**Passive back-assist suit for lifting work**

**Who it is for**
- Carers, farm hands, packers and warehouse staff who stoop and lift all day.
- The buyers are employers and workwear dealers. They issue one suit to several people, and want it on and working within minutes, without training or a charger.

**What it is**
- A wearable suit, put on over work clothes, that stores effort as the wearer bends and gives it back as they rise. It has no powered drive.

**What it must do**
- Give 118 N of assistance along the back at 40° of bend, counting back and hips together.
- Let the wearer change that help by at least 25 N without refitting the straps.
- Give no pull when the wearer stands upright.
- Allow a lift from the floor, 105° of bend, with a pull of no more than 600 N.
- Leave the wearer free to twist 25° and lean sideways 20° each way.
- Let go of all help with one hand, for sitting or driving.

**Limits**
- Mass: 1.3 kg.
- Hard parts stand no more than 90 mm off the back, for doorways and narrow aisles.
- One size for wearers from 155 to 180 cm, with thighs up to 550 mm round.
- Works in rain, sweat and farm dirt.
- Every suit passes a 900 N pull test before it ships, with no lasting damage.

**Volume and cost**
- About 1,000 suits a year.
- A middle-priced product: well below a powered suit, and worth repairing. Parts that wear must be replaceable.

The designer's answer:

**How much travel a bend takes**

I start with travel, because it decides the rest. A line of pull down the back runs about 110 mm behind the joints of spine and hips, so each degree of bend takes 1.9 mm. The 40° stoop needs 76 mm and the floor lift 200 mm. Over that travel the pull has to start from nothing, pass 118 N at 76 mm and stay under 600 N at 200 mm.

A rigid frame with sprung hip joints could do this. At 600 N its joints would carry 600 × 0.11 = 66 Nm, and it would need further joints to let the wearer twist. Two 400 mm thigh bars of 20 × 2 mm aluminium tube alone weigh 0.24 kg, nearly a fifth of the allowance. Webbing follows twist and side bend without joints, so I choose a soft suit: a harness above, two thigh cuffs below and a spring between them.

Plain elastic is the cheapest spring. But its force at a given bend is fixed by its length, so changing the help means refitting the straps. An air muscle, a rubber tube in a braided sleeve, is set by how far it is pumped up. Bending stretches it, the braid closes in, the air is squeezed and the pull rises.

**One short muscle and some elastic**

The braid's strands are 260 mm long between the crimps. Filled upright to 1.2 bar, the muscle has 163 mm free and the strands lie at about 52°, close to the angle at which a braid neither pulls nor pushes. It stops where the strands close up at 24°: 260 × cos 24° = 238 mm, a stroke of 75 mm.

A muscle that did the whole 200 mm would need 163 × 200 / 75 = 435 mm free, or 482 mm with its ends. Hung from the same place, its foot would reach the top of the thigh cuffs. So I keep the muscle at 210 mm overall and put elastic in series. Each cuff hangs on a tab of 38 × 2.3 mm woven elastic, doubled, with 173 mm free. One run stretches by 100% at 144 N, so the four runs give 173 mm at 576 N, or 30 mm for each 100 N. The weave stops them at 140%, or 242 mm. Tabs of 2 mm with 150 mm free would give as much, but stop at 210 mm: at 150° of bend muscle and tabs would both be at their stops, and a deep crouch would end in a jerk at about 1,150 N, above the 900 N of the pull test.

I estimate 135 N at 40° with the 1.2 bar fill. The travel agrees: 35 mm in the muscle and 0.3 × 135 = 41 mm in the tabs make 76 mm. At 105° the estimate is 465 N, with 61 mm in the muscle and 139 mm in the tabs. A 0.6 bar fill gives about 105 N at 40°. In a deep bend the tabs take most of the travel, so there the buttock adjusters set the help and the pump hardly matters.

**Keeping the harness out of the muscle's way**

The muscle needs an anchor at each end. If the underarm straps came back to the lower one, they would tie it to the trunk and take the pull past the muscle. So every harness strap begins on the upper plate. Its X holds the shoulder and diagonal straps. A stay runs down behind the muscle to two wings for the underarm straps, with a skid between them. The lower plate carries only the link strap, and the muscle alone joins the two plates.

If the shoulder ends take the whole pull, each strap sees 600 / 2 / sin 61° = 343 N, or 515 N in the pull test. The chest ladder locks hold 900 N and the metal slides 1,500 N.

The muscle hangs 31.5 mm off the middle of the upper plate, so 600 N makes 18.9 Nm. The lumbar pad, 245 mm below the shoulder bars, answers with 77 N. At the neck between the diagonal straps' slots, 148 mm above that push, the plate carries 11.4 Nm. A neck of 28 mm would see 98 MPa at each such pull, with little in hand against fatigue, so the slots are set further apart and leave 35 × 5 mm: 78 MPa. The stay grows with it, to 39 mm at its root. In the pull test the neck sees 117 MPa, against a yield of 193 MPa for 5052-H32 aluminium. A 4 mm plate would reach about 183 MPa, hardly below yield, and 122 MPa in daily work, so it is 5 mm. The slots end in wide curves there, because a sharp corner would raise the stress where the stay bends.

The lower plate clears the skid's glide tape by 3.5 mm when upright. In a bend the line wraps the back and draws the plate, then the muscle's end cover, against the skid, which is why the nylon tape is there. At full stroke the cover still overlaps the skid by 8 mm, so it cannot drop behind the edge.

**Holding a braid by its ends**

A crimp that relied on friction could let the braid creep out. I fold each end of the braid round a 1.6 mm stainless wire ring, behind a 19 mm collar on the plug. With the braid round it the ring is 2.6 mm thick. The gap between the collar and the swaged crimp ring, 21.7 mm in bore, is 1.35 mm, so it cannot pull through. The latex tube only has to seal, on three barbs.

Air enters through a G1/8 port, a short 6 mm tube and a Schrader valve, which most bicycle pumps fit. At the end of the stroke I expect about 5 bar. The relief valve opens at 6 bar, so it keeps the charge in use and guards against the pump. There are no wires.

**Cuffs and release**

The pull draws the cuffs up the thigh. They are cones of 5°, meant to lodge where the thigh widens; how far they ride up at 300 N each is to be tested. Each is a fabric shell, 4 mm of foam and a lining, closed by two 25 mm straps over a sewn tongue. A patch nearly as high as the cuff spreads the tab's pull.

Between the muscle and the buttock strap sits a bought 3 kN lever buckle. Lifting the lever parts the line from back to thighs.

**Making a thousand a year**

At this volume I avoid dear tooling. The plates and the hanger are laser-cut from one thickness of sheet, and two of them are folded. The plugs are turned from 6061 bar and the crimp rings parted from tube. Foam and cloth are cut on steel-rule dies, which suits flat outlines; the cuffs are cut as arcs. The end covers are the one part I have moulded, in EPDM, two to a suit. Buckles, slides, valves, latex tube and braid are bought.

The diagonal and shoulder straps go on the bare upper plate first. The muscle is made up slack, crimped and tested at 9 bar with its relief port plugged, then screwed between its plates. The underarm straps, buttock strap and cuffs follow. One M8 and four M4 screws release the muscle for replacement. The tabs are wear parts too, and are unpicked and resewn.

**Check against the brief**

- **118 N at 40°:** to be tested. I calculate about 135 N with the full fill, but the give of pads and flesh is not counted and lowers it, and the elastic's figures need confirming.
- **25 N of adjustment:** about 30 N by calculation; to be tested.
- **No pull upright:** not shown. At 52° the braid is just short of 54.7°, where its pull ends, so a snug suit may still tug at 1.2 bar. That tug must be worked out, with the latex's share, and so must the slack in the buttock straps that ends it and the help this costs at 40°.
- **600 N at most in a floor lift:** about 465 N, to be tested. The pull nears 600 N at 125°, and I calculate about 720 N at 150°, with 216 mm in the tabs and 68 mm in the muscle. The tabs reach their stop at about 163° and 800 N. A few degrees further the muscle is at its stop too, at about 1,150 N, so trials must show that no wearer's deepest crouch reaches the stops, and that it stays below 900 N.
- **Twist and side bend:** nothing rigid joins trunk and thighs; to be tested on wearers.
- **One-handed release:** the lever is behind the wearer, so reach and gloves are to be tested.
- **On within minutes:** to be timed with untrained wearers. It needs no charger, but a bicycle pump with a gauge.
- **1.3 kg:** missed. I estimate 1.48 kg. The plates with their hardware and buckle are the heaviest group, and the stay is part of the price of a free muscle. Windows in the upper plate's X would save under 0.03 kg and weaken it below the saddle, where it bends most, so it stays whole. The length and thickness of the tabs cost about 0.01 kg, and the wide neck and stay as much again. The buyer must be asked whether 1.48 kg is acceptable.
- **90 mm off the back:** met upright at 75 mm, from 11 of lumbar pad, 5 of plate, 29 to the muscle's axis and 30 out to the valve cap.
- **155 to 180 cm:** missed for slim thighs. The yoke slides take in 90 mm and let out 60; fitting trials must confirm it. Thighs of 550 mm are met: they open the 450 mm cuff by 100 mm at its top, where the tongue spans about 130 mm and the straps have 185 mm of tail. On thighs under about 450 mm at the cuff's top the edges meet, and the cuff sits loose. Shell, foam and lining must be cut shorter round, and the tongue wider by as much, to fit the slimmest wearer in those trials. The closing straps' seams must then move back too, to leave the buckles room to draw the edges together. The drawn cuffs don't have this yet, and it must come before the suit's release.
- **Rain and dirt:** to be tested. The metals are aluminium, brass and stainless steel. The central buckle is bought with stainless bars and tongue, at 3 kN, because plated or blackened steel ones would have to be dried after each wet day.
- **900 N test:** the plates stay below yield by calculation, with 117 MPa in the upper one's neck and about 120 MPa in the bends of the lower plate and hanger, against 193 MPa. The tabs are at their stop in this test, so they must be measured for lasting stretch. The seams are to be tested, above all those of the diagonal straps at the plate, where the wide-set slots leave a flat lap of only 12 mm. In daily work at 600 N the plate's neck sees 78 MPa and the stay just below it about 62 MPa. A break there would leave a sharp edge at the spine, so repeated pulls at 600 N must prove that both last.
- **Replaceable wear parts:** met; five screws free the muscle, and the tabs can be resewn.
- **Price:** not costed.

design.py (build123d, millimetres) builds the pieces and their assembly, and ends with product, the parts list, where each made piece names the folder of its shop programs. Its other words: bodies: what moves as one, the first standing still; joins: how the copies of a body hold; joints: a tree, each at 0 in the pose drawn; after: joints that move first; holds_by: the pair that keeps a setting, or hand, or load; order: each copy with the way it comes from, and how far; show: about six seconds of the product at work; stands: false if it is held, hung or bolted down; mounted: what a wall, door or bench holds; comes_out: pulls right out; slack: loose by nature, but captive; flexes: a piece that bends as the hinge; hosted: borne by the machine named in part_of; slings: cloth or cord fast to two bodies; part_of: the larger machine; yearly: how many are made in a year; spec: the ratings, loads, sizes and flows of such a product; turn: leaves its place by turning; drives: what moves each axis. Part 1 of 2:

FILE: design.py
"""Frameless back-assist suit with one air muscle, as worn upright: +x the wearer's right, +y forward."""
import math
from collections import namedtuple

from build123d import *


# The wearer, whose joints are the suit's pivots
LUMBAR = (0, -25, 579)  # base of the spine
HIP_X, HIP_Z = 81, 444
LEAN, SIDE_BEND, TWIST, HIP_BEND, HIP_BACK, STROKE = 60, 25, 30, 90, 15, 75
RATED, PEAK, PROOF = 118, 600, 900  # newtons: of assistance, the most in work, and what each suit is tried at
RELIEF_BAR, MOST_BAR = 6, 9  # the relief valve's setting, and the muscle's proof pressure

# Air muscle: z runs up its axis from the lower plate's flange
MUSCLE_FOOT, MUSCLE_TILT, MUSCLE_L = (0, -138, 566), 6, 210
TUBE_D, TUBE_T, BULGE_R, BULGE_L = 34, 0.5, 24, 16  # the latex tube as the air swells it, and the bulge that it begins with
GRIP_D, BRAID_T = 19.6, 0.5  # the tube's doubled cuff under the crimp ring, and one layer of braid where its strands cross
SKIN_D, SKIN_END_D, SKIN_SWELL, FLUTES, FLUTE_R, FLUTE_DEEP = 44, 41, 14, 24, 2, 0.8
SKIN_BORE, SKIN_HEM = 35.2, 1.5  # a stretch knit that only guards the braid: its bore, and its thickness on the plug's head
HEAD_D, HEAD_H, HEAD_EDGE, PLUG_EDGE = 32, 10, 1.5, 0.5
SHANK_D, SHANK_L, TAPER_L, TIP_D, TIP_R = 16.5, 8, 6, 14, 1  # the shank is 0.5 over the tube's bore, and its tapered nose leads in under it
NECK_D, NECK_W, BEAD_COLLAR_D, COLLAR_W, COLLAR_R = 16, 3.5, 19, 2, 0.8  # the neck that the braid's bead lies in, and the collar that it bears on
BEAD_WIRE, BEAD_GAP = 1.6, 6  # the bead ring's wire, and degrees left open
RIBS, RIB_D, RIB_PITCH, RIB_RISE, RIB_LAND, RIB_RAMP = 3, 17.1, 2.2, 0.5, 0.3, 1.2  # barbs that the tube seals on
CUP_D, CUP_DEEP = 11, 10  # hollow in each plug's shank
PILOT_D, PILOT_PLAY, BLIND_PILOT, PORT_PILOT = 13, 0.6, 4.5, 5.5
PORT_PILOT_D, PORT_D, PORT_PITCH, PORT_DEEP, PORT_DRILL = 15, 9.73, 0.907, 7.5, 8.8  # G1/8 port
VENT_Z, VENT_D, VENT_DRILL, VENT_THREAD, VENT_HOLE = 5, 6, 5, 10.5, 6.6  # M6 port for the relief valve, on the wearer's side, and its hole in skin and cover
HANG_D, HANG_DRILL, HANG_THREAD, HANG_DEEP, WASHER_D, WASHER_T = 8, 6.8, 17, 20, 24, 2  # M8
FOOT_CIRCLE, FOOT_D, FOOT_DRILL, FOOT_CLEAR = 24, 4, 3.3, 4.5  # four M4, tapped through the head outside the air's room
FERRULE_D, FERRULE_BORE, RING_L, MOUTH_R = 28, 24, 17, 1  # the crimp ring before it is swaged, and its rounded mouth
FOLD_OUT, FOLD_GAP = 5, 0.05  # the braid's folded end stands out of the ring, where it can be checked
COVER_D, COVER_CAP, COVER_L, COVER_ROUND, COVER_WAIST, BAND_Z, BAND_D, BAND_GROOVE_W, BAND_GROOVE = 42, 13, 34, 3, 38, 17, 42.6, 2, 0.7
COVER_GRIP, COVER_LIP, SKIRT_BORE, SKIRT_Z, SKIRT_LEAD = 0.6, 0.3, 39, 20, 2.4  # the cap squeezes the skin on the head, and the plate traps its lip
COLLAR_Z = HEAD_H + NECK_W
SLEEVE_Z = COLLAR_Z + COLLAR_W
GRIP_Z = SLEEVE_Z + SHANK_L  # the braid is free from here on
TIP_Z, MOUTH_Z = GRIP_Z + TAPER_L, HEAD_H + RING_L
FOLD_T = 2 * BRAID_T + FOLD_GAP
RING_BORE = GRIP_D + 2 * FOLD_T  # as the die leaves it
BEAD_R, BEAD_Z = NECK_D / 2 + BRAID_T + BEAD_WIRE / 2, COLLAR_Z - BRAID_T - BEAD_WIRE / 2

# Anchor plates: x across the back, y up the spine, z away from the wearer
PLATE_T, BEND_R, SLOT_W, SLOT_PLAY, SLOT_ROUND, BAR_W, ARM_W = 5, 6.5, 5, 1, 1.5, 7.5, 62  # the edges are tumbled round for the webbing and drawn sharp
UPPER_OFF, LOWER_OFF = 29, 20  # from the muscle's axis to each plate's face
Arm = namedtuple("Arm", "root angle slot pad")  # height on the spine, heading, and how far along it the slot lies and the back pad ends
SHOULDER_ARM, SIDE_ARM = Arm(174, 61, 61, 110), Arm(186, -46, 55, 68)
FLARE_W, FLARE_R = 12, 8  # each diagonal strap's slot widens to a round end behind the muscle
WAIST_W, WAIST_H, WAIST_Y, ARM_ROUND = 88, 50, 195, 6  # behind the muscle
HANGER_W, HANGER_LEG, NOSE_R = 60, 37, 19  # the hanger's leg lies under the saddle
HANGER_FACE, SEAT_R = UPPER_OFF - PLATE_T, BAND_D / 2 + 0.3
SADDLE_H, SADDLE_T, SADDLE_SCREW_X, SADDLE_Y, SADDLE_SCREW, SADDLE_CLEAR = 30, 10, 23, 188, 5, 5.5
WING_SLOT, WING_ANGLE, LINK_SLOT_Y, LOWER_ROUND = (51.5, -10), 42, -39, 5
STAY_W, STAY_WAIST, SKID_W = 54, 18, 44  # the upper plate runs on behind the muscle, as a stay to the wings and a skid between them
GLIDE_W, GLIDE_L, GLIDE_T, GLIDE_Y = 38, 64, 0.5, -14  # glide tape on the skid
FLANGE_W, FLANGE_R = 52, 23  # the lower flange at its bend and at its nose
SLOT_REACH = SLOT_W / 2 + BAR_W  # from the middle of a slot to the plate's edge
LOWER_END = LINK_SLOT_Y - SLOT_REACH

# Webbing, and the hardware that it is threaded through
WIDE, MEDIUM, NARROW, WEB_T, THIN_T = 50, 38, 25, 1.2, 1
SEAM, ROOT_SEAM = 0.3, 0.1  # between two layers of one strap, and between a strap and the cloth that it is stitched to
LAP = WEB_T + SEAM
SNUG = (PLATE_T + WEB_T) / 2  # from the middle of a plate to the middle of the webbing on it
EYE_L, EYE_THROAT, STITCHED, HEM_L, HEM_D = 27, 11, 22, 8, 2.4  # STITCHED: the lap of a loaded end; the hem is too thick to run back through a slide
Slide = namedtuple("Slide", "first leaves")  # from the edge of the plate's slot: a three-bar slide's first bar, and where the strap is clear of it
YOKE_SLIDE, BACK_SLIDE = Slide(36, 60), Slide(16, 50)
SLIDE_BAR_D, SLIDE_PITCH, SLIDE_PIN = 6, 11, 4
Lock = namedtuple("Lock", "width lip depth")  # a ladder lock: its webbing, its thumb tab, and how much deeper its bars are than they are thick
CHEST, BUTTOCK = Lock(WIDE, 13, 5), Lock(MEDIUM, 4, 2)
LOCK_BAR_D, LOCK_CHEEK, LOCK_THROAT, LOCK_GAP, LOCK_RISE, LIP_D, LIP_TOOTH = 5, 3, 9, 7, 25, 4.5, 0.3  # LOCK_RISE: degrees by which the loaded run is bent round the lip
LINK_SPAN, LINK_TUCK, TUCK_R = 43, 5.5, 2
FORK_SPLAY, BACK_TAIL = 15, 70
ELASTIC_T, TAB_LAP = 2.3, 4  # the cuff tabs are elastic webbing, doubled, and lie against the cuffs

# Central release buckle: x down the strap from the edge of the tongue's slot, z away from the wearer
BUCKLE_INSIDE, BUCKLE_CHEEK, BUCKLE_PLAY, CHEEK_RIM = 46, 3, 0.2, 2.5
GUARD, GUARD_D, FORK_X, FORK_D, RIVET_D, RIVET_H = (-5, 5.5), 4, 26, 8, 6, 1
PIVOT, PIVOT_D, BARREL_D, LEVER_L, LEVER_T, LEVER_LIFT = (6, 8), 5, 10, 25, 2.5, 35
LEVER_GROOVES, LEVER_RIB = 5, 7
TONGUE_T, TONGUE_BAR, TONGUE_SLOT, TONGUE_L, FLOOR_X, FLOOR_T = 3, 6, 3.5, 18, 5, 2.5
PAWL_W, PAWL_R, PAWL_T = 24, 11, 4

# Pads; cloth is drawn to where it shows, without its seam allowances and stitches
CLOTH_T, PAD_FOAM, PAD_W, PAD_NOSE, PAD_LAP = 1, 8, 64, 10, 10  # foam without its lining, and how far face and lining lap over the back pad
BIND_T, BIND_LIP, BIND_ROLL = 0.5, 5, 3
BACK_FOAM, BACK_MARGIN = 5, 6
KEEPER_AT, KEEPER_UNDER, KEEPER_R = 14, 14, 4
FRONT_KEEPER_AT = 15  # on the pad's run down from the shoulder
LUMBAR_MARGIN, FASTENER_W, FASTENER_H, FASTENER_Y, FASTENER_T = 2, 18, 56, -14, 2  # the pad behind the wings and the skid, and its hook-and-loop patch

# Thigh cuffs: z up from the lower edge, +x toward the opening
CUFF_X, CUFF_Y, CUFF_Z, CUFF_R, CUFF_H, CUFF_TAPER, CUFF_TURN = 81, 0.35, 140, 63, 168, 5, 16  # CUFF_Y leaves room for the tabs' thickness
CUFF_FOAM, CUFF_GAP, CUFF_LIP = 4, 3, 4  # foam thickness; degrees left open each side of the front, degrees under the binding
TONGUE_ARC, TONGUE_ROOT, PATCH_ARC, PATCH_AT = 130, 25, 56, 1
CLOSE_LOW, CLOSE_HIGH, STRAP_ARC, LOOP_ARC = 29, 135, 52, 72
CLIP_W, CLIP_H, CLIP_WALL, CLIP_BAR_D, CLIP_SOCKET, CLIP_PLUG = 31, 8, 1.4, 3, 31, 21  # 25 mm side-release buckle
CLIP_POCKET, CLIP_MOUTH, CLIP_BRIDGE = 22, 6, 7
CLIP_FIXED_BAR, CLIP_PULL_BAR, CLIP_LIP = (-28.5, 4), (13.5, 6.5), (19, 1.2)  # (x, z): the ladder bar is raised, and the lip follows the thigh down

# Air line under the lower plate
AIR_D, AIR_BORE, AIR_INSERT, AIR_FREE, AIR_BEND_R, AIR_BEND = 6, 4, 14, 2, 24, 28
STUD_HEX, STUD_HEX_H, STUD_THREAD, FITTING_D, FITTING_L, COLLAR_D, COLLAR_H = 13, 7, 6, 12, 35, 10, 2.5
FITTING_GROOVES = (14, 23)
VALVE_NECK_D, VALVE_NECK, VALVE_L, VALVE_LIFT = 10.5, 16, 39, 2
STEM_D, STEM_PITCH, STEM_THREAD, STEM_BORE = 7.7, 0.794, 8, 5.2  # Schrader stem 8V1 (0.305-32) of ISO 4570
VALVE_BORE, VALVE_FLOOR, VALVE_SEAT, VALVE_MOUTH, POPPET_D, POPPET_H = 3, 19, 28, 31, 3.6, 2  # its core
PIN_D, PIN_HEAD, PIN_SUNK = 1, 2, 0.5  # the core's pin ends inside the mouth
CAP_D, CAP_Z, CAP_L, CAP_RIBS, CAP_PLAY, CAP_TURNS = 14, 12, 30, 10, 0.5, 11
RELIEF_L, RELIEF_IN, RELIEF_SEAT, RELIEF_ROOM, RELIEF_INLET, RELIEF_KEY, RELIEF_LIFT = 12, 8.5, 2.5, 4.4, 2, 2.5, 1

# How the webbing lies on the wearer. A row is a straight run, then a fold: (run, angle, radius, skew of the fold's axis)
# Its twists and drape are laid as round folds
OVER_SHOULDER = [(9, -46, 57, -9), (45, -83, 49, -19), (43, -42, 75, 10), (60, 0, 0, 0)]
UNDER_ARM = [(51, -64, 18, 28), (27, -40, 20, -25), (121, 52, 17, 45), (22, 59, 23, 22), (14, 0, 0, 0)]
CHEST_TAIL = [(20, 48, 14, 22), (93, -44, 14, 51), (73, 0, 0, 0)]
DIAGONAL = [(0, 98, 9, -3), (25, -154, 12, -7), (48, 56, 13, -12), (46, 0, 0, 0)]
RIGHT_LEG = [(6, 29, 9, 26), (21, -47, 9, 44), (21, 0, 0, 0)]
LEFT_LEG = [(35, 28, 18, 1), (14, -40, 17, -30), (15, 0, 0, 0)]
RIGHT_TAIL = [(5, -151, 8, -3), (35, -33, 60, 15), (43, 5, 60, 21), (55, 0, 0, 0)]
LEFT_TAIL = [(3, -150, 8, -3), (40, -31, 60, 55), (24, -26, 54, 21), (30, 0, 0, 0)]
RIGHT_TAB = [(23, 17, 15, 46), (41, -13, 15, -45), (41, 6, 16, 44), (78, 0, 0, 0)]
LEFT_TAB = [(22, 16, 15, -45), (40, -16, 15, 44), (42, 7, 17, -48), (78, 0, 0, 0)]
LEFT_LOW_TAIL = [(4, -30, 28, 9), (13, -170, 3, 47), (144, 0, 0, 0)]
RIGHT_LOW_TAIL = [(17, -202, 3, 43), (77, 35, 41, 54), (43, 0, 0, 0)]
RIGHT_HIGH_TAIL = [(8, -104, 48, 24), (9, -43, 93, -9), (12, 0, 0, 0)]  # these two are long enough for a thigh of 600; their last 100 lie against the cuff
LEFT_HIGH_TAIL = [(10, -39, 9, 26), (9, -129, 76, 15), (24, 0, 0, 0)]

UP = (Align.CENTER, Align.CENTER, Align.MIN)
ABOUT = Rot(0, 0, 180)
Strap = namedtuple("Strap", "start folds width thick")  # start: x along the webbing, z out of its face


def sin(degrees):
    return math.sin(math.radians(degrees))


def cos(degrees):
    return math.cos(math.radians(degrees))


def tan(degrees):
    return math.tan(math.radians(degrees))


def straight(run):
    return [(run, 0, 0, 0)]


def turned(angle, radius, skew):
    """Where webbing is after one fold, seen from where the fold begins. A positive angle lifts it toward +z."""
    centre, axis = Pos(0, 0, math.copysign(radius, angle)), Rot(0, 0, -skew)
    creep = radius * math.radians(abs(angle)) * tan(skew)
    return centre * axis * Pos(0, creep, 0) * Rot(0, -angle, 0) * axis.inverse() * centre.inverse()


def end_of(folds):
    at = Location()
    for run, angle, radius, skew in folds:
        at = at * Pos(run, 0, 0) * turned(angle, radius, skew)
    return at


def flipped(folds):
    """The same folds for webbing that lies on its other face."""
    return [(run, -angle, radius, -skew) for run, angle, radius, skew in folds]


def lengthened(folds, by):
    """The same folds after a longer first run."""
    return [(folds[0][0] + by, *folds[0][1:]), *folds[1:]]


def on_top(folds, by):
    """The folds of a second layer that lies `by` above the first. Each skewed fold sets it a little aside."""
    out, ahead, aside = [], 0, 0
    for run, angle, radius, skew in folds:
        grown = -math.copysign(by, angle) if angle else 0
        out.append((run + aside * tan(skew) - ahead, angle, radius + grown, skew))
        aside += grown * math.radians(abs(angle)) * sin(skew)
        ahead = aside * tan(skew)
    return out


def both_ways(at, behind, ahead, width, thick=WEB_T):
    """A strap that runs from one place in both directions."""
    runs, bends = [row[0] for row in behind[::-1]], [row[1:] for row in behind[::-1]]
    back = [(run, *bend) for run, bend in zip([0, *runs], [*bends, (0, 0, 0)])]
    return Strap(at * ABOUT * end_of(behind) * ABOUT, back + ahead, width, thick)


def threaded(width, thick, *turns):
    """A strap drawn taut round bars (x, z, radius): plus turns left, minus right, and its two ends have no radius."""
    runs, headings = [], []
    for (x0, z0, r0), (x1, z1, r1) in zip(turns, turns[1:]):
        runs.append(math.sqrt((x1 - x0) ** 2 + (z1 - z0) ** 2 - (r1 - r0) ** 2))
        headings.append(math.degrees(math.atan2(z1 - z0, x1 - x0) - math.atan2(r1 - r0, runs[-1])))
    folds = [(run, math.copysign((b - a) * math.copysign(1, r) % 360, r), abs(r), 0) for run, a, b, (_, _, r) in zip(runs, headings, headings[1:], turns[1:])]
    return Strap(Pos(turns[0][0], 0, turns[0][1]) * Rot(0, -headings[0], 0), folds + straight(runs[-1]), width, thick)


def continued(strap, folds):
    return strap._replace(folds=strap.folds + folds)


def hitch(lap, bar_d=LOCK_BAR_D, thick=WEB_T, depth=0, throat=EYE_THROAT):
    """A sewn end: webbing that goes out to a bar, round it, and back onto itself for the length of the lap."""
    wrap, under, layer = (bar_d + thick) / 2, (LIP_D + thick) / 2, thick + SEAM
    bar = [(lap + throat + x, wrap, wrap) for x in sorted({0, depth}, reverse=True)]
    return threaded(0, thick, (0, 0, 0), *bar, (lap, layer + under, -under), (0, layer, 0)).folds


def hitch_bar(lap=STITCHED, thick=WEB_T):
    """The near side of the lock's bar in a sewn end."""
    return Pos(lap + EYE_THROAT, 0, (LOCK_BAR_D + thick) / 2)


def lock_bars(lock):
    """A ladder lock's lip, the two sides of the bar that the webbing is pulled round, and those of the bar that it is sewn on by, as (x, z).
    The origin is where the loaded run enters. That run is in line with the sewn bar, so its pull bends it round the lip and pinches the tail there."""
    lip = Pos(lock.lip, 0, LAP + (LIP_D + WEB_T) / 2)
    pull = [(lip * Rot(0, -LOCK_RISE, 0) * Pos(LOCK_THROAT + x, 0, (LOCK_BAR_D - LIP_D) / 2 - LAP)).position for x in (0, lock.depth)]
    return (lock.lip, lip.position.Z), [(p.X, p.Z) for p in pull], [(pull[1].X + LOCK_GAP + x, 0) for x in (0, lock.depth)]


def sewing_bar(lock):
    return Pos(lock_bars(lock)[2][1][0], 0)


def laced(lock):
    """Webbing in a ladder lock: under the lip, round the raised bar, and back between the lip and itself."""
    (lip, (near, far), _), wrap, under = lock_bars(lock), (LOCK_BAR_D + WEB_T) / 2, (LIP_D + WEB_T) / 2
    return threaded(0, WEB_T, (0, 0, 0), (*lip, under + LAP), (*far, wrap), (*near, wrap), (*lip, -under), (0, LAP, 0)).folds


def slide_bars(slide):
    """The bars of a three-bar slide as (x, z), seen from where the strap leaves it."""
    return [(slide.first + k * SLIDE_PITCH - slide.leaves, LAP + (SLIDE_BAR_D + WEB_T) / 2) for k in range(3)]


def reeved(slide):
    """Webbing that goes through a slide, round the plate's bar, and back through the slide on top of itself: it needs no seam."""
    (first, middle, last), inner = [(-x, z) for x, z in slide_bars(slide)], (SLIDE_BAR_D + WEB_T) / 2
    outer = inner + LAP
    return threaded(0, WEB_T, (0, 0, 0), (*last, outer), (*middle, -inner), (*first, outer), (slide.leaves, SNUG, SNUG), (slide.leaves - BAR_W, SNUG, SNUG),
                    (*first, -inner), (*middle, outer), (*last, -inner), (0, LAP, 0)).folds


def eye():
    """The end of a strap, folded round a plate's bar and stitched under itself."""
    return threaded(WIDE, WEB_T, (EYE_L, -SNUG - LAP, 0), (0, -LAP / 2, -SNUG - LAP / 2), (BAR_W, 0, -SNUG), (BAR_W + 7, 0, SNUG), (EYE_L, -SNUG, 0))


def link_loop():
    """A loop from the lower plate's bar to the buckle's tongue. Its three layers lie flat on each other between the two, and are bar-tacked there."""
    flat, wrap = BAR_W + LINK_TUCK, (TONGUE_T + WEB_T) / 2
    return threaded(MEDIUM, WEB_T, (flat + STITCHED + 1, 0, 0), (flat, -TUCK_R, TUCK_R), (BAR_W, 0, -SNUG), (0, 0, -SNUG), (BAR_W, 0, -SNUG), (flat, LAP + TUCK_R, TUCK_R),
                    (LINK_SPAN - TONGUE_BAR, 0, -wrap), (LINK_SPAN, 0, -wrap), (LINK_SPAN - TONGUE_BAR, 0, -wrap), (flat + 1, -LAP, 0))


def other_side(place):
    """The place on the wearer's left that mirrors one on the right."""
    plane = Plane(place)
    return Plane(*[Vector(-v.X, v.Y, v.Z) for v in (plane.origin, plane.x_dir, plane.z_dir)]).location


def cuff_face(height):
    """On the cuff's shell at its opening: x round toward the tails, z outward."""
    return Plane((CUFF_R + height * sin(CUFF_TAPER), 0, height * cos(CUFF_TAPER)), (0, -1, 0), (cos(CUFF_TAPER), 0, -sin(CUFF_TAPER))).location


def cuff_tab(folds):
    """Elastic webbing doubled round the buttock adjuster's bar. Only the last 38 mm of its two runs are sewn, with a box stitch on the cuff's patch."""
    return both_ways(Location(), hitch(TAB_LAP, thick=ELASTIC_T, depth=BUTTOCK.depth) + flipped(on_top(folds, ELASTIC_T + SEAM)), folds, MEDIUM, ELASTIC_T)


def cuff_root(height, side, arc, *bars):
    """Narrow webbing stitched to the shell from `arc` degrees beside the opening, and led round the bars (x, z, radius) of the buckle."""
    girth = cuff_face(height).position.X / cos(CUFF_TAPER)
    lying = girth + THIN_T / 2 + ROOT_SEAM
    start = (side * (lying + ROOT_SEAM) * sin(arc), (lying + ROOT_SEAM) * cos(arc) - girth, 0)
    return threaded(NARROW, THIN_T, start, (0, -girth, side * lying), *[(x, BIND_T + z, radius) for x, z, radius in bars])


def closing_strap(height, tail):
    """Under the plug's lip, round its raised bar, and back between the lip and itself: the loaded run is bent 30 degrees round the lip, and pinches the tail on its teeth."""
    wrap = (CLIP_BAR_D + THIN_T) / 2
    return continued(cuff_root(height, 1, STRAP_ARC, (*CLIP_LIP, -wrap - THIN_T - ROOT_SEAM), (*CLIP_PULL_BAR, -wrap), (*CLIP_LIP, wrap), (CLIP_PLUG + 1, CLIP_LIP[1] - wrap, 0)), tail)


def buckle_loop(height):
    root = cuff_root(height, -1, LOOP_ARC, (*CLIP_FIXED_BAR, (CLIP_BAR_D + THIN_T) / 2), (-CUFF_R, 0, 0))
    return root._replace(folds=root.folds[:1] + hitch(root.folds[1][0] - EYE_THROAT, CLIP_BAR_D, THIN_T))


# Places
MUSCLE = Location(MUSCLE_FOOT, (MUSCLE_TILT, 0, 0))
MUSCLE_TOP = MUSCLE * Pos(0, 0, MUSCLE_L) * Rot(0, 180, 0)
FOOT_HOLES = PolarLocations(FOOT_CIRCLE / 2, 4, 45).locations
SPINE = MUSCLE * Rot(90, 0, 0)
UPPER = SPINE * Pos(0, 0, -UPPER_OFF - PLATE_T / 2)  # the middle of each plate's thickness
LOWER = SPINE * Pos(0, 0, -LOWER_OFF - PLATE_T / 2)
BACK_PAD = UPPER * Pos(0, 0, -PLATE_T / 2 - WEB_T - LAP)
SHOULDER, SIDE = (UPPER * Pos(0, arm.root) * Rot(0, 0, arm.angle) * Pos(arm.slot + SLOT_W / 2, 0) for arm in (SHOULDER_ARM, SIDE_ARM))  # the edge of each bar
YOKE_ADJUSTER = SHOULDER * Pos(YOKE_SLIDE.leaves, 0, -SNUG)
PAD_SETBACK = SHOULDER_ARM.pad + BACK_MARGIN + BIND_ROLL - (SHOULDER_ARM.slot + SLOT_W / 2 + YOKE_SLIDE.leaves)
PAD = YOKE_ADJUSTER * Pos(PAD_SETBACK, 0)
KEEPERS = [PAD * end_of(OVER_SHOULDER[:k] + straight(run)) * Rot(0, 0, 90) for k, run in ((1, OVER_SHOULDER[1][0] - KEEPER_AT - NARROW / 2), (2, FRONT_KEEPER_AT))]
OFF_THE_YOKE = lengthened(OVER_SHOULDER, PAD_SETBACK)[0]
TO_CHEST_LOCK = [OFF_THE_YOKE, *OVER_SHOULDER[1:-1], *straight(OVER_SHOULDER[-1][0] - PAD_NOSE - EYE_THROAT - STITCHED)]
CHEST_LOCK = YOKE_ADJUSTER * end_of(TO_CHEST_LOCK) * hitch_bar() * ABOUT * sewing_bar(CHEST).inverse()
WING = UPPER * Pos(*WING_SLOT) * Rot(0, 0, WING_ANGLE) * Pos(SLOT_W / 2, 0)
BACK_ADJUSTER = WING * Pos(BACK_SLIDE.leaves, 0, -SNUG)
LUMBAR_PAD = UPPER * Pos(0, 0, -PLATE_T / 2 - FASTENER_T)
GLIDE = UPPER * Pos(0, GLIDE_Y, PLATE_T / 2)
LINK = LOWER * Pos(0, LINK_SLOT_Y - SLOT_W / 2) * Rot(0, 0, -90)
BUCKLE = LINK * Pos(LINK_SPAN, 0)
FORK_R = (FORK_D + WEB_T) / 2
FORK = BUCKLE * Pos(FORK_X, FORK_R * math.pi * tan(FORK_SPLAY) / 2, FORK_R) * Rot(0, 0, FORK_SPLAY)
FORK_FOLD = [(0, -180, FORK_R, FORK_SPLAY)]
FORK_TUCK = [(8, -30, 3, FORK_SPLAY), ((2 * FORK_R - LAP - 6 * (1 - cos(30))) / sin(30) / cos(FORK_SPLAY), 30, 3, FORK_SPLAY)]  # the front leg comes down onto the other
RIGHT_ADJUSTER = FORK * end_of(FORK_TUCK + RIGHT_LEG)
LEFT_ADJUSTER = FORK * ABOUT * end_of(FORK_FOLD) * Rot(180, 0, 0) * end_of(LEFT_LEG)
TAB = sewing_bar(BUTTOCK) * ABOUT * hitch_bar(TAB_LAP, ELASTIC_T).inverse() * ABOUT
RIGHT_CUFF = Location((CUFF_X, CUFF_Y, CUFF_Z), (0, 0, 90 - CUFF_TURN))
LEFT_CUFF = Location((-CUFF_X, CUFF_Y, CUFF_Z), (0, 0, 90 + CUFF_TURN))
CUFFS = (RIGHT_CUFF, LEFT_CUFF)
PATCHES = [Location((side * CUFF_X, CUFF_Y, CUFF_Z), (0, 0, -90 - side * PATCH_AT)) for side in (1, -1)]
CLIPS = [cuff * cuff_face(height) * Pos(0, 0, BIND_T) for cuff in CUFFS for height in (CLOSE_LOW, CLOSE_HIGH)]
PORT = MUSCLE * Pos(0, 0, -PORT_PILOT) * Rot(180, 0, 0)
RELIEF = MUSCLE * Pos(0, HEAD_D / 2 - RELIEF_IN, VENT_Z) * Rot(-90, 0, 0)
AIR_LINE = PORT * Pos(0, 0, FITTING_L + COLLAR_H)
VALVE = AIR_LINE * Pos(0, AIR_BEND_R, AIR_FREE) * Rot(-AIR_BEND, 0, 0) * Pos(0, -AIR_BEND_R, AIR_FREE)

# Straps; the left shoulder, diagonal and underarm ones mirror the right
YOKE_TAIL = [(run, angle, radius + LAP, skew) for run, angle, radius, skew in [OFF_THE_YOKE]] + straight(OVER_SHOULDER[1][0] - KEEPER_AT - 3)  # ends under the keeper
SHOULDER_STRAP = both_ways(Location(), reeved(YOKE_SLIDE) + flipped(YOKE_TAIL), TO_CHEST_LOCK + hitch(STITCHED, depth=CHEST.depth), WIDE)
DIAGONAL_STRAP = continued(eye(), DIAGONAL)
UNDERARM_STRAP = both_ways(Location(), reeved(BACK_SLIDE) + flipped(straight(BACK_TAIL - 2 * HEM_L) + hitch(HEM_L, HEM_D, throat=HEM_L)), UNDER_ARM + flipped(laced(CHEST) + CHEST_TAIL), WIDE)
LINK_STRAP = link_loop()
BUTTOCK_STRAP = both_ways(Location(), FORK_FOLD + flipped(LEFT_LEG + laced(BUTTOCK) + LEFT_TAIL), FORK_TUCK + RIGHT_LEG + laced(BUTTOCK) + RIGHT_TAIL, MEDIUM)
RIGHT_CUFF_TAB, LEFT_CUFF_TAB = cuff_tab(RIGHT_TAB), cuff_tab(LEFT_TAB)
RIGHT_LOWER_STRAP, LEFT_LOWER_STRAP = closing_strap(CLOSE_LOW, RIGHT_LOW_TAIL), closing_strap(CLOSE_LOW, LEFT_LOW_TAIL)
RIGHT_UPPER_STRAP, LEFT_UPPER_STRAP = closing_strap(CLOSE_HIGH, RIGHT_HIGH_TAIL), closing_strap(CLOSE_HIGH, LEFT_HIGH_TAIL)
LOWER_BUCKLE_LOOP, UPPER_BUCKLE_LOOP = buckle_loop(CLOSE_LOW), buckle_loop(CLOSE_HIGH)

# Layers, each from its lower to its upper face
PAD_FACE = (-WEB_T / 2 - CLOTH_T, -WEB_T / 2)
PAD_CORE = (PAD_FACE[0] - PAD_FOAM, PAD_FACE[0])
PAD_LINING = (PAD_CORE[0] - CLOTH_T, PAD_CORE[0])
BACK_FACE, BACK_CORE, BACK_LINING = (-CLOTH_T, 0), (-CLOTH_T - BACK_FOAM, -CLOTH_T), (-2 * CLOTH_T - BACK_FOAM, -CLOTH_T - BACK_FOAM)
LUMBAR_CORE, LUMBAR_LINING = (-PAD_FOAM, 0), (-PAD_FOAM - CLOTH_T, -PAD_FOAM)
CUFF_SHELL, CUFF_CORE, CUFF_LINING = (-CLOTH_T, 0), (-CLOTH_T - CUFF_FOAM, -CLOTH_T), (-2 * CLOTH_T - CUFF_FOAM, -CLOTH_T - CUFF_FOAM)
Panel = namedtuple("Panel", "layer low high arc middle")  # a piece of the cuff's cone: heights along its slope, degrees round it
SHELL, CORE, LINING = (Panel(layer, 0, CUFF_H, 360 - 2 * CUFF_GAP, 180) for layer in (CUFF_SHELL, CUFF_CORE, CUFF_LINING))
TONGUE = Panel((CUFF_LINING[0] - BIND_T - CLOTH_T, CUFF_LINING[0] - BIND_T), 0, CUFF_H, TONGUE_ARC, TONGUE_ARC / 2 - TONGUE_ROOT)
PATCH = Panel((0, CLOTH_T), BIND_LIP, CUFF_H - BIND_LIP, PATCH_ARC, 0)  # it spreads the tab's pull over the cuff's height
KEEPER_X, KEEPER_TOP, KEEPER_LOW = PAD_W / 2 + BIND_ROLL + THIN_T / 2 - KEEPER_R, (WEB_T + THIN_T) / 2 + LAP, PAD_LINING[0] - BIND_T - THIN_T / 2
KEEPER_BAND = threaded(NARROW, THIN_T, (KEEPER_UNDER - KEEPER_X, KEEPER_LOW, 0), (-KEEPER_X, KEEPER_LOW + KEEPER_R, -KEEPER_R), (-KEEPER_X, KEEPER_TOP - KEEPER_R, -KEEPER_R),
                       (KEEPER_X, KEEPER_TOP - KEEPER_R, -KEEPER_R), (KEEPER_X, KEEPER_LOW + KEEPER_R, -KEEPER_R), (KEEPER_X - KEEPER_UNDER, KEEPER_LOW, 0))


def stretches(start, folds):
    """The places and skews of the cross-sections of each straight run and each fold."""
    out, last, at = [], (start, 0), start
    for run, angle, radius, skew in folds:
        at = at * Pos(run, 0, 0)
        if angle:
            steps = max(4, math.ceil(abs(angle) / 15))
            fold = [(at * turned(angle * k / steps, radius, skew), skew) for k in range(steps + 1)]
            out += [[last, fold[0]], fold]
            last = fold[-1]
            at = last[0]
    return out + [[last, (at, 0)]]


def cross_section(at, skew, sides):
    """A section of webbing or tape from its sides: two points (across, up) make a line, more a curve."""
    plane = Plane(at)
    sides = [[plane.from_local_coords((y * tan(skew), y, z)) for y, z in side] for side in sides]
    return Face(Wire([Edge.make_line(*side) if len(side) == 2 else Edge.make_spline(side, parameters=list(range(len(side)))) for side in sides]))


def slab(width, low, high):
    corners = [(-width / 2, low), (width / 2, low), (width / 2, high), (-width / 2, high)]
    return list(zip(corners, corners[1:] + corners[:1]))


def bound_edge(edge, low, high, side=1):
    """The section of binding tape folded round layers that end at `edge`."""
    lip, middle, half = edge - BIND_LIP, (low + high) / 2, (high - low) / 2 + BIND_T
    roll = [(edge + BIND_ROLL * abs(sin(a)) ** 0.7, middle + half * math.copysign(abs(cos(a)) ** 0.7, cos(a))) for a in range(0, 181, 15)]
    inside = [roll[-1], (lip, low - BIND_T), (lip, low), (edge, low), (edge, high), (lip, high), (lip, high + BIND_T), roll[0]]
    return [[(side * y, z) for y, z in points] for points in [roll, *zip(inside, inside[1:])]]


def webbing(strap):
    """Flat runs, and the folds between them."""
    half, low = strap.width / 2, -strap.thick / 2
    with BuildPart() as part:
        for k, stretch in enumerate(stretches(strap.start, strap.folds)):
            if k % 2:
                loft([cross_section(at, skew, slab(strap.width, low, -low)) for at, skew in stretch], clean=False)
            else:
                corners = [(at * Pos(y * tan(skew), y, low)).position for (at, skew), side in zip(stretch, (half, -half)) for y in (side, -side)]
                extrude(Face(Wire.make_polygon(corners)), strap.thick, dir=Plane(stretch[0][0]).z_dir, clean=False)
    return part.part


def left(piece):
    with BuildPart() as part:
        add(mirror(piece, Plane.XZ, mode=Mode.PRIVATE), clean=False)
    return part.part


# ---------------------------------------------------------------- the muscle
def sleeve(outside, inside, length):
    with BuildPart() as part:
        with BuildSketch():
            Circle(outside / 2)
            Circle(inside / 2, mode=Mode.SUBTRACT)
        extrude(amount=length)
    return part.part


def on_bulge(off, z):
    """A point (radius, z) of the muscle's bulging end, `off` outside the tube. It begins at the crimp ring's mouth."""
    slope = math.degrees(math.asin((MOUTH_Z + BULGE_L - z) / BULGE_R))
    return TUBE_D / 2 - BULGE_R + (BULGE_R + off) * cos(slope), MOUTH_Z + BULGE_L - (BULGE_R + off) * sin(slope)


def end_layer(inside, outside, start, end=MOUTH_Z + BULGE_L, root_d=None):
    """The section of one layer of the muscle's wall: under the crimp ring, through its flare, and up the bulge."""
    root = root_d / 2 if root_d else GRIP_D / 2 + inside
    with BuildSketch() as layer:
        with BuildLine():
            Polyline(on_bulge(inside, MOUTH_Z), (root, GRIP_Z), (root, start), (GRIP_D / 2 + outside, start), (GRIP_D / 2 + outside, GRIP_Z), on_bulge(outside, MOUTH_Z))
            for off in (inside, outside):
                ThreePointArc(*[on_bulge(off, z) for z in (MOUTH_Z, (MOUTH_Z + end) / 2, end)])
            Line(on_bulge(inside, end), on_bulge(outside, end))
        make_face()
    return layer.sketch


def both_ends():
    """Mirrors the section that is being drawn about the muscle's middle."""
    mirror(about=Plane.XZ.offset(-MUSCLE_L / 2))


def make_inner_tube():
    """Latex tube of 18 x 1, cut 145 long between the crimps, as the air swells it. Each end is turned back over itself:
    this cuff is squeezed on the barbs, and runs on past the plug's nose as a chafe sleeve under the braid."""
    with BuildPart() as tube:
        with BuildSketch(Plane.XZ):
            add(end_layer(-2 * TUBE_T, 0, SLEEVE_Z, root_d=SHANK_D))
            with Locations((TUBE_D / 2, MOUTH_Z + BULGE_L)):
                Rectangle(TUBE_T, MUSCLE_L / 2 - MOUTH_Z - BULGE_L, align=(Align.MAX, Align.MIN))
            both_ends()
        revolve(axis=Axis.Z)
    return tube.part


def make_braid():
    """Each end goes down behind the plug's collar, round the bead ring and back over itself. Its two layers take 1.0 of the 1.35 between collar and crimp ring, and are not pinched there."""
    inner, outer, wrap = GRIP_D / 2, RING_BORE / 2, BEAD_WIRE / 2 + BRAID_T
    with BuildPart() as braid:
        with BuildSketch(Plane.XZ):
            add(end_layer(0, BRAID_T, COLLAR_Z))
            add(end_layer(FOLD_T - BRAID_T, FOLD_T, COLLAR_Z, MOUTH_Z + FOLD_OUT))
            with Locations((TUBE_D / 2, MOUTH_Z + BULGE_L)):
                Rectangle(BRAID_T, MUSCLE_L / 2 - MOUTH_Z - BULGE_L, align=(Align.MIN, Align.MIN))
            Polygon((BEAD_R, BEAD_Z), (BEAD_R + wrap, BEAD_Z), (outer, COLLAR_Z), (inner, COLLAR_Z), align=None)
            with Locations((BEAD_R, BEAD_Z)):
                Circle(wrap)
                Circle(BEAD_WIRE / 2, mode=Mode.SUBTRACT)
            Polygon((BEAD_R, BEAD_Z), (BEAD_R + FOLD_GAP, BEAD_Z), (outer - BRAID_T, COLLAR_Z), (inner + BRAID_T, COLLAR_Z), align=None, mode=Mode.SUBTRACT)
            both_ends()
        revolve(axis=Axis.Z)
    return braid.part


def make_bead_ring():
    """Too thick to pass between the plug's collar and the crimp ring, it carries the braid's pull into the plug."""
    with BuildPart() as bead:
        with BuildSketch(Plane.XZ):
            with Locations((BEAD_R, 0)):
                Circle(BEAD_WIRE / 2)
        revolve(axis=Axis.Z, revolution_arc=360 - BEAD_GAP)
    return bead.part


def skirt(seat_d):
    """Where the skin meets an end cover, as (radius, z): on the plug's head, out behind the waist, and through the cover's mouth."""
    return [(seat_d / 2, HEAD_EDGE), (seat_d / 2, COVER_CAP + 1), (SKIRT_BORE / 2, SKIRT_Z), (SKIRT_BORE / 2, COVER_L - SKIRT_LEAD), (SKIN_END_D / 2, COVER_L)]


def make_muscle_skin():
    """It swells between the covers. Its ends close on the plugs' heads, and one is notched for the relief valve."""
    belly = (SKIN_D / 2, COVER_L + SKIN_SWELL)
    with BuildPart() as skin:
        with BuildSketch(Plane.XZ):
            with BuildLine():
                Polyline(belly, (SKIN_D / 2, MUSCLE_L / 2), (SKIN_BORE / 2, MUSCLE_L / 2), (SKIN_BORE / 2, SKIRT_Z), (HEAD_D / 2, COVER_CAP + 1), (HEAD_D / 2, HEAD_EDGE), *skirt(HEAD_D + 2 * SKIN_HEM))
                TangentArc(belly, (SKIN_END_D / 2, COVER_L), tangent=(0, -1))
            make_face()
            both_ends()
        revolve(axis=Axis.Z)
        with PolarLocations(SKIN_D / 2 + FLUTE_R - FLUTE_DEEP, FLUTES):
            Cylinder(FLUTE_R, MUSCLE_L, align=UP, mode=Mode.SUBTRACT)
        with BuildSketch(Plane.XZ):
            SlotCenterPoint((0, 0), (0, VENT_Z), VENT_HOLE)
        extrude(amount=-HEAD_D, mode=Mode.SUBTRACT)
    return skin.part


def shank():
    """The plug from its collar to its tip, as (radius, z, rounding): barbs, then the nose, which the slack tube and the closed-up braid run straight on from."""
    root, crest = SHANK_D / 2, RIB_D / 2
    points = [(BEAD_COLLAR_D / 2, SLEEVE_Z, COLLAR_R), (root, SLEEVE_Z, 0)]
    for k in range(RIBS):
        z = GRIP_Z - (RIBS - k) * RIB_PITCH + RIB_RISE
        points += [(root, z - RIB_RISE, 0), (crest, z, 0), (crest, z + RIB_LAND, 0), (root, z + RIB_LAND + RIB_RAMP, 0)]
    return points + [(root, GRIP_Z, 0), (TIP_D / 2, TIP_Z, TIP_R)]


def plug_outline(pilot_d, pilot_l):
    head, neck, pilot, e = HEAD_D / 2, NECK_D / 2, pilot_d / 2, PLUG_EDGE
    front = [(BEAD_COLLAR_D / 2, COLLAR_Z, COLLAR_R), *shank()]
    with BuildSketch(Plane.XZ) as outline:
        Polygon((0, -pilot_l), (pilot - e, -pilot_l), (pilot, e - pilot_l), (pilot, 0), (head - HEAD_EDGE, 0), (head, HEAD_EDGE), (head, HEAD_H - e), (head - e, HEAD_H),
                (neck, HEAD_H), (neck, COLLAR_Z), *[(r, z) for r, z, _ in front], (0, TIP_Z), align=None)
        for r, z, radius in front:
            if radius:
                fillet(outline.vertices().sort_by_distance((r, z))[0], radius)
    return outline.sketch


def make_blind_plug():
    with BuildPart() as plug:
        revolve(plug_outline(PILOT_D, BLIND_PILOT), Axis.Z)
        with Locations(Pos(0, 0, TIP_Z)):
            Hole(CUP_D / 2, CUP_DEEP)
        with Locations(Pos(0, 0, -BLIND_PILOT) * Rot(180, 0, 0)):
            Hole(HANG_D / 2, HANG_THREAD)
            Hole(HANG_DRILL / 2, HANG_DEEP)
    return plug.part


def make_ported_plug():
    with BuildPart() as plug:
        revolve(plug_outline(PORT_PILOT_D, PORT_PILOT), Axis.Z)
        with Locations(Pos(0, 0, TIP_Z)):
            Hole(CUP_D / 2, CUP_DEEP)
        with Locations(Pos(0, 0, -PORT_PILOT) * Rot(180, 0, 0)):
            Hole(PORT_D / 2, PORT_DEEP)
            Hole(PORT_DRILL / 2)
        with Locations(*[hole * Rot(180, 0, 0) for hole in FOOT_HOLES]):
            Hole(FOOT_D / 2, HEAD_H)
        with Locations(Pos(0, HEAD_D / 2, VENT_Z) * Rot(-90, 0, 0)):
            Hole(VENT_D / 2, VENT_THREAD)
            Hole(VENT_DRILL / 2, HEAD_D / 2)
    return plug.part


def ring_section(bores):
    """The crimp ring's wall over these bores (diameter, z). Swaging keeps the area of every section."""
    with BuildSketch(Plane.XZ) as section:
        Polygon(*[(math.sqrt(d ** 2 + FERRULE_D ** 2 - FERRULE_BORE ** 2) / 2, z) for d, z in bores], *[(d / 2, z) for d, z in bores[::-1]], align=None)
        fillet(section.vertices().sort_by_distance((FERRULE_BORE / 2, RING_L))[0], MOUTH_R)
    return section.sketch


def make_crimp_ring():
    """As swaged from a plain ferrule; the die stops short of its mouth, which stays flared.
    The 2.6 mm between it and the shank take both layers of braid, whole, and 1.9 of doubled tube, which is so squeezed 18% between the barbs and 34% on them."""
    with BuildPart() as crimp:
        revolve(ring_section([(RING_BORE, 0), (RING_BORE, GRIP_Z - HEAD_H), (FERRULE_BORE, RING_L)]), Axis.Z)
    return crimp.part


def cover_core():
    """The room inside an end cover: a lip behind the chamfer of the plug's head, a seat on the skin, and a skirt with a lead-in."""
    lip = HEAD_D / 2 - HEAD_EDGE + COVER_LIP
    with BuildPart() as core:
        with BuildSketch(Plane.XZ):
            Polygon((0, 0), (lip, 0), (lip, COVER_LIP), (HEAD_D / 2, HEAD_EDGE), *skirt(HEAD_D + 2 * SKIN_HEM - COVER_GRIP), (0, COVER_L), align=None)
        revolve(axis=Axis.Z)
    return core.part


def cover_outside():
    """A rounded cap, a waist, and two bands."""
    with BuildPart() as outside:
        with BuildSketch(Plane.XZ) as outline:
            Polygon((0, 0), (COVER_D / 2, 0), (COVER_D / 2, COVER_CAP - COVER_ROUND - 1), (COVER_WAIST / 2, COVER_CAP), (BAND_D / 2, BAND_Z), (BAND_D / 2, COVER_L), (0, COVER_L), align=None)
            fillet([v for v in outline.vertices() if v.X > 1 and v.Y < COVER_L], COVER_ROUND)
            with Locations((BAND_D / 2, (BAND_Z + COVER_L) / 2)):
                Ellipse(BAND_GROOVE, BAND_GROOVE_W / 2, mode=Mode.SUBTRACT)
        revolve(axis=Axis.Z)
    return outside.part


def make_end_cover():
    with BuildPart() as cover:
        add(cover_outside())
        add(cover_core(), mode=Mode.SUBTRACT)
        with Locations(Pos(0, COVER_D / 2, VENT_Z) * Rot(-90, 0, 0)):
            Hole(VENT_HOLE / 2, COVER_D / 4)
    return cover.part


# ---------------------------------------------------------------- the anchors
def arm_places(arm, along):
    right = Pos(0, arm.root) * Rot(0, 0, arm.angle) * Pos(along, 0)
    return right, other_side(right)


def yoke(margin=0):
    """The outline of the upper plate's X; with a margin, that of the pad behind it, whose arms are longer."""
    with BuildSketch() as outline:
        with Locations((0, WAIST_Y)):
            Rectangle(WAIST_W + 2 * margin, WAIST_H)
        for arm in (SHOULDER_ARM, SIDE_ARM):
            length = arm.pad + margin if margin else arm.slot + SLOT_REACH
            with Locations(*arm_places(arm, length / 2)):
                Rectangle(length, ARM_W + 2 * margin)
        face = outline.face()
        proud = [v for v in outline.vertices() if sum(face.is_inside(Vector(v) + Vector(cos(a), sin(a))) for a in range(5, 360, 20)) < 9]
        fillet(proud, ARM_ROUND + margin)
    return outline.sketch


def wing_corners():
    """The corners of the right wing: its top, its tip and its heel."""
    wing = Pos(*WING_SLOT) * Rot(0, 0, WING_ANGLE)
    corners = [(wing * Pos(along * SLOT_REACH, across * (ARM_W / 2 + 1))).position for along, across in ((1, 1), (1, -1), (-1, -1))]
    return [(corner.X, corner.Y) for corner in corners]


def stay_outline():
    """The stay tapers down the spine, and holds the two wings down against the underarm straps. The muscle's foot passes over the skid between them."""
    top, tip, heel = wing_corners()
    notch = (SKID_W / 2, heel[1] + (heel[0] - SKID_W / 2) / tan(WING_ANGLE))
    half = [(STAY_W / 2, SIDE_ARM.root), (STAY_WAIST / 2, top[1]), top, tip, heel, notch, (SKID_W / 2, LOWER_END)]
    with BuildSketch() as outline:
        Polygon(*[(-x, y) for x, y in half], *half[::-1], align=None)
        fillet([v for v in outline.vertices() if v.Y < MUSCLE_L / 2], LOWER_ROUND)
    return outline.sketch

def flared_slot():
    """The right diagonal strap's slot. Its bar is straight, and its inner end is a wide curve, which leaves no notch in the neck that the stay bends."""
    bar, end = SLOT_W / 2, (WIDE + SLOT_PLAY) / 2
    with BuildSketch() as slot:
        Polygon((bar, -end), (bar, end), (-bar, end), (bar - FLARE_W, -end), align=None)
        fillet(slot.vertices().sort_by(Axis.X)[1:], SLOT_ROUND)
        fillet(slot.vertices().sort_by(Axis.X)[0], FLARE_R)
    return slot.sketch


def make_upper_plate():
    """Every strap of the shoulder harness begins on it."""
    with BuildPart() as plate:
        with BuildSketch() as outline:
            add([yoke(), stay_outline()])
            fillet(outline.vertices().filter_by(lambda v: v.Y > MUSCLE_L / 2).group_by(Axis.Y)[0], ARM_ROUND)  # the stay's root
        extrude(amount=PLATE_T / 2, both=True)
        wing = Pos(*WING_SLOT) * Rot(0, 0, WING_ANGLE)
        with BuildSketch():
            add(arm_places(SIDE_ARM, SIDE_ARM.slot)[0] * flared_slot())
            mirror(about=Plane.YZ)
            with Locations(*arm_places(SHOULDER_ARM, SHOULDER_ARM.slot), wing, other_side(wing)):
                RectangleRounded(SLOT_W, WIDE + SLOT_PLAY, SLOT_ROUND)
            with Locations((-SADDLE_SCREW_X, SADDLE_Y), (SADDLE_SCREW_X, SADDLE_Y)):
                Circle(SADDLE_SCREW / 2)
        extrude(amount=PLATE_T, both=True, mode=Mode.SUBTRACT)
    return plate.part


def make_glide_tape():
    """The lower plate and the muscle's end cover slide on it, when a bend draws them against the skid."""
    with BuildPart() as tape:
        Box(GLIDE_W, GLIDE_L, GLIDE_T, align=UP)
    return tape.part


def lower_outline():
    """The lower plate's flat face, from its bend down. It carries the link strap alone, and hangs free in front of the skid."""
    with BuildSketch() as outline:
        with Locations((0, LOWER_END)):
            Rectangle(FLANGE_W, -PLATE_T - BEND_R - LOWER_END, align=(Align.CENTER, Align.MIN))
        fillet(outline.vertices().group_by(Axis.Y)[0], LOWER_ROUND)
        with Locations((0, LINK_SLOT_Y)):
            RectangleRounded(MEDIUM + SLOT_PLAY, SLOT_W, SLOT_ROUND, mode=Mode.SUBTRACT)
    return outline.sketch


def flange_outline(width, face_y, nose_r):
    """Seen down the muscle's axis, from a plate's bend to its round nose."""
    root = face_y - BEND_R
    lean = math.degrees(math.atan2(root, width / 2) - math.acos(nose_r / math.hypot(root, width / 2)))
    x, y = nose_r * cos(lean), nose_r * sin(lean)
    with BuildSketch() as flange:
        with BuildLine():
            Polyline((x, y), (width / 2, root), (-width / 2, root), (-x, y))
            ThreePointArc((-x, y), (0, -nose_r), (x, y))
        make_face()
    return flange.sketch


def lower_flange():
    return flange_outline(FLANGE_W, LOWER_OFF, FLANGE_R)


def knee(width, face_y, top_z):
    """The section where a plate's bend begins, and the bend's axis."""
    with BuildSketch(Plane.XZ.offset(BEND_R - face_y)) as section:
        with Locations((0, top_z - PLATE_T / 2)):
            Rectangle(width, PLATE_T)
    return section.sketch, Axis((0, face_y - BEND_R, top_z - PLATE_T - BEND_R), (-1, 0, 0))


def make_lower_plate():
    with BuildPart() as plate:
        extrude(lower_flange(), PLATE_T, dir=(0, 0, -1))
        revolve(*knee(FLANGE_W, LOWER_OFF, 0), 90)
        extrude(Plane.XZ.offset(-LOWER_OFF) * lower_outline(), PLATE_T, dir=(0, 1, 0))
        Hole((PORT_PILOT_D + PILOT_PLAY) / 2, PLATE_T)
        with Locations(*FOOT_HOLES):
            Hole(FOOT_CLEAR / 2, PLATE_T)
    return plate.part


def hanger_flange():
    with BuildSketch() as flange:
        add(flange_outline(HANGER_W, HANGER_FACE, NOSE_R))
        Circle((PILOT_D + PILOT_PLAY) / 2, mode=Mode.SUBTRACT)
    return flange.sketch


def hanger_leg():
    with BuildSketch() as leg:
        with Locations((0, -BEND_R)):
            Rectangle(HANGER_W, HANGER_LEG - BEND_R, align=(Align.CENTER, Align.MAX))
        fillet(leg.vertices().group_by(Axis.Y)[0], 2)
        with Locations(*[(side * SADDLE_SCREW_X, SADDLE_Y - MUSCLE_L) for side in (-1, 1)]):
            Circle(SADDLE_CLEAR / 2, mode=Mode.SUBTRACT)
    return leg.sketch


def make_hanger():
    with BuildPart() as hanger:
        extrude(hanger_flange(), PLATE_T, dir=(0, 0, 1))
        revolve(*knee(HANGER_W, HANGER_FACE, PLATE_T), 90)
        extrude(Plane.XZ.offset(-HANGER_FACE) * hanger_leg(), PLATE_T, dir=(0, 1, 0))
    return hanger.part


def make_saddle():
    """Clamps the hanger to the plate, and backs the upper end of the muscle against a knock."""
    with BuildPart() as saddle:
        Box(HANGER_W, SADDLE_H, SADDLE_T, align=UP)
        with Locations(Pos(0, 0, HANGER_FACE) * Rot(90, 0, 0)):
            Cylinder(SEAT_R, SADDLE_H, mode=Mode.SUBTRACT)
        with Locations(*[(side * SADDLE_SCREW_X, 0, SADDLE_T) for side in (-1, 1)]):
            Hole(SADDLE_CLEAR / 2)
    return saddle.part


# ---------------------------------------------------------------- pads and cuffs
def flat_layer(outline, low, high):
    with BuildPart() as layer:
        extrude(Pos(0, 0, low) * outline, high - low, dir=(0, 0, 1))
    return layer.part


def make_back_pad_face():
    return flat_layer(yoke(BACK_MARGIN), *BACK_FACE)


def make_back_pad_core():
    return flat_layer(yoke(BACK_MARGIN), *BACK_CORE)


def make_back_pad_lining():
    return flat_layer(yoke(BACK_MARGIN), *BACK_LINING)


def lumbar_outline():
    """It covers the wings and the skid, which the pull presses toward the back."""
    top, tip, _ = wing_corners()
    half = [top, tip, (tip[0] - (tip[1] - LOWER_END) / tan(WING_ANGLE), LOWER_END)]
    with BuildSketch() as outline:
        Polygon(*[(-x, y) for x, y in half], *half[::-1], align=None)
        offset(amount=LUMBAR_MARGIN, kind=Kind.INTERSECTION)
        fillet(outline.vertices(), LOWER_ROUND + LUMBAR_MARGIN)
    return outline.sketch


def make_lumbar_pad_core():
    return flat_layer(lumbar_outline(), *LUMBAR_CORE)


def make_lumbar_pad_lining():
    return flat_layer(lumbar_outline(), *LUMBAR_LINING)


def make_lumbar_pad_fastener():
    with BuildPart() as fastener:
        with Locations((0, FASTENER_Y)):
            Box(FASTENER_W, FASTENER_H, FASTENER_T, align=UP)
    return fastener.part


def make_back_pad_binding():
    low, high = BACK_LINING[0], BACK_FACE[1]
    with BuildPart() as binding:
        extrude(Pos(0, 0, low - BIND_T) * yoke(BACK_MARGIN + BIND_ROLL), high - low + 2 * BIND_T, dir=(0, 0, 1))
        fillet(binding.edges().group_by(Axis.Z)[0] + binding.edges().group_by(Axis.Z)[-1], BIND_ROLL)
        extrude(Pos(0, 0, low) * yoke(BACK_MARGIN), high - low, dir=(0, 0, 1), mode=Mode.SUBTRACT)
        extrude(yoke(BACK_MARGIN - BIND_LIP), high - low + 2 * BIND_T, both=True, mode=Mode.SUBTRACT)
    return binding.part


def pad_layer(low, high, lap=0):
    """One layer of a shoulder pad: over the shoulder, to a round end on the chest."""
    end = end_of(OVER_SHOULDER)
    with BuildPart() as layer:
        for stretch in stretches(Pos(-lap, 0), lengthened(OVER_SHOULDER, lap)):
            loft([cross_section(at, skew, slab(PAD_W, low, high)) for at, skew in stretch], clean=False)
        revolve(cross_section(end * Pos(0, -PAD_W / 4), 0, slab(PAD_W / 2, low, high)), Axis(end), 180, clean=False)
    return layer.part


def make_right_pad_face():
    return pad_layer(*PAD_FACE, PAD_LAP)


def make_right_pad_core():
    return pad_layer(*PAD_CORE)


def make_right_pad_lining():
    return pad_layer(*PAD_LINING, PAD_LAP)


def make_right_pad_binding():
    end = end_of(OVER_SHOULDER)
    with BuildPart() as binding:
        revolve(cross_section(end, 0, bound_edge(PAD_W / 2, PAD_LINING[0], PAD_FACE[1], -1)), Axis(end), 180, clean=False)
        for side in (-1, 1):
            for stretch in stretches(Location(), OVER_SHOULDER)[::-1]:
                loft([cross_section(at, skew, bound_edge(PAD_W / 2, PAD_LINING[0], PAD_FACE[1], side)) for at, skew in stretch], clean=False)
    return binding.part


def make_left_pad_face():
    return left(make_right_pad_face())


def make_left_pad_core():
    return left(make_right_pad_core())


def make_left_pad_lining():
    return left(make_right_pad_lining())


def make_left_pad_binding():
    return left(make_right_pad_binding())


def cuff_section(panel, rounding=0):
    """A panel's section where it begins, leaning with the thigh."""
    with BuildSketch(Rot(0, 0, panel.middle - panel.arc / 2) * Pos(CUFF_R, 0) * Rot(0, CUFF_TAPER, 0) * Rot(90, 0, 0)) as section:
        with Locations((sum(panel.layer) / 2, (panel.low + panel.high) / 2)):
            Rectangle(panel.layer[1] - panel.layer[0], panel.high - panel.low)
        if rounding:
            fillet(section.vertices(), rounding)
    return section.sketch


def cuff_panel(panel):
    with BuildPart() as part:
        revolve(cuff_section(panel), Axis.Z, panel.arc)
    return part.part


def make_cuff_shell():
    return cuff_panel(SHELL)


def make_cuff_core():
    return cuff_panel(CORE)


def make_cuff_lining():
    return cuff_panel(LINING)


def make_cuff_tongue():
    return cuff_panel(TONGUE)


def make_cuff_patch():
    return cuff_panel(PATCH)


def make_cuff_binding():
    layers = SHELL._replace(layer=(CUFF_LINING[0], CUFF_SHELL[1]))
    tape = Panel((CUFF_LINING[0] - BIND_T, BIND_T), -BIND_ROLL, CUFF_H + BIND_ROLL, SHELL.arc + CUFF_GAP, SHELL.middle)
    window = Panel((CUFF_LINING[0] - 1, 1), BIND_LIP, CUFF_H - BIND_LIP, SHELL.arc - 2 * CUFF_LIP, SHELL.middle)
    with BuildPart() as binding:
        revolve(cuff_section(tape, BIND_ROLL), Axis.Z, tape.arc)
        for room in (layers, window):
            revolve(cuff_section(room), Axis.Z, room.arc, mode=Mode.SUBTRACT)
    return binding.part


# ---------------------------------------------------------------- webbing
def make_right_shoulder_strap():
    return webbing(SHOULDER_STRAP)


def make_left_shoulder_strap():
    return left(webbing(SHOULDER_STRAP))


def make_right_diagonal_strap():
    return webbing(DIAGONAL_STRAP)


def make_left_diagonal_strap():
    return left(webbing(DIAGONAL_STRAP))


def make_right_underarm_strap():
    return webbing(UNDERARM_STRAP)


def make_left_underarm_strap():
    return left(webbing(UNDERARM_STRAP))


def make_keeper_band():
    return webbing(KEEPER_BAND)


def make_link_strap():
    return webbing(LINK_STRAP)


def make_buttock_strap():
    """One length, folded askew over the central buckle's bar so that its legs fork."""
    return webbing(BUTTOCK_STRAP)


def make_right_cuff_tab():
    return webbing(RIGHT_CUFF_TAB)


def make_left_cuff_tab():
    return webbing(LEFT_CUFF_TAB)


def make_right_lower_strap():
    return webbing(RIGHT_LOWER_STRAP)


def make_left_lower_strap():
    return webbing(LEFT_LOWER_STRAP)


def make_right_upper_strap():
    return webbing(RIGHT_UPPER_STRAP)


def make_left_upper_strap():
    return webbing(LEFT_UPPER_STRAP)


def make_lower_buckle_loop():
    return webbing(LOWER_BUCKLE_LOOP)


def make_upper_buckle_loop():
    return webbing(UPPER_BUCKLE_LOOP)
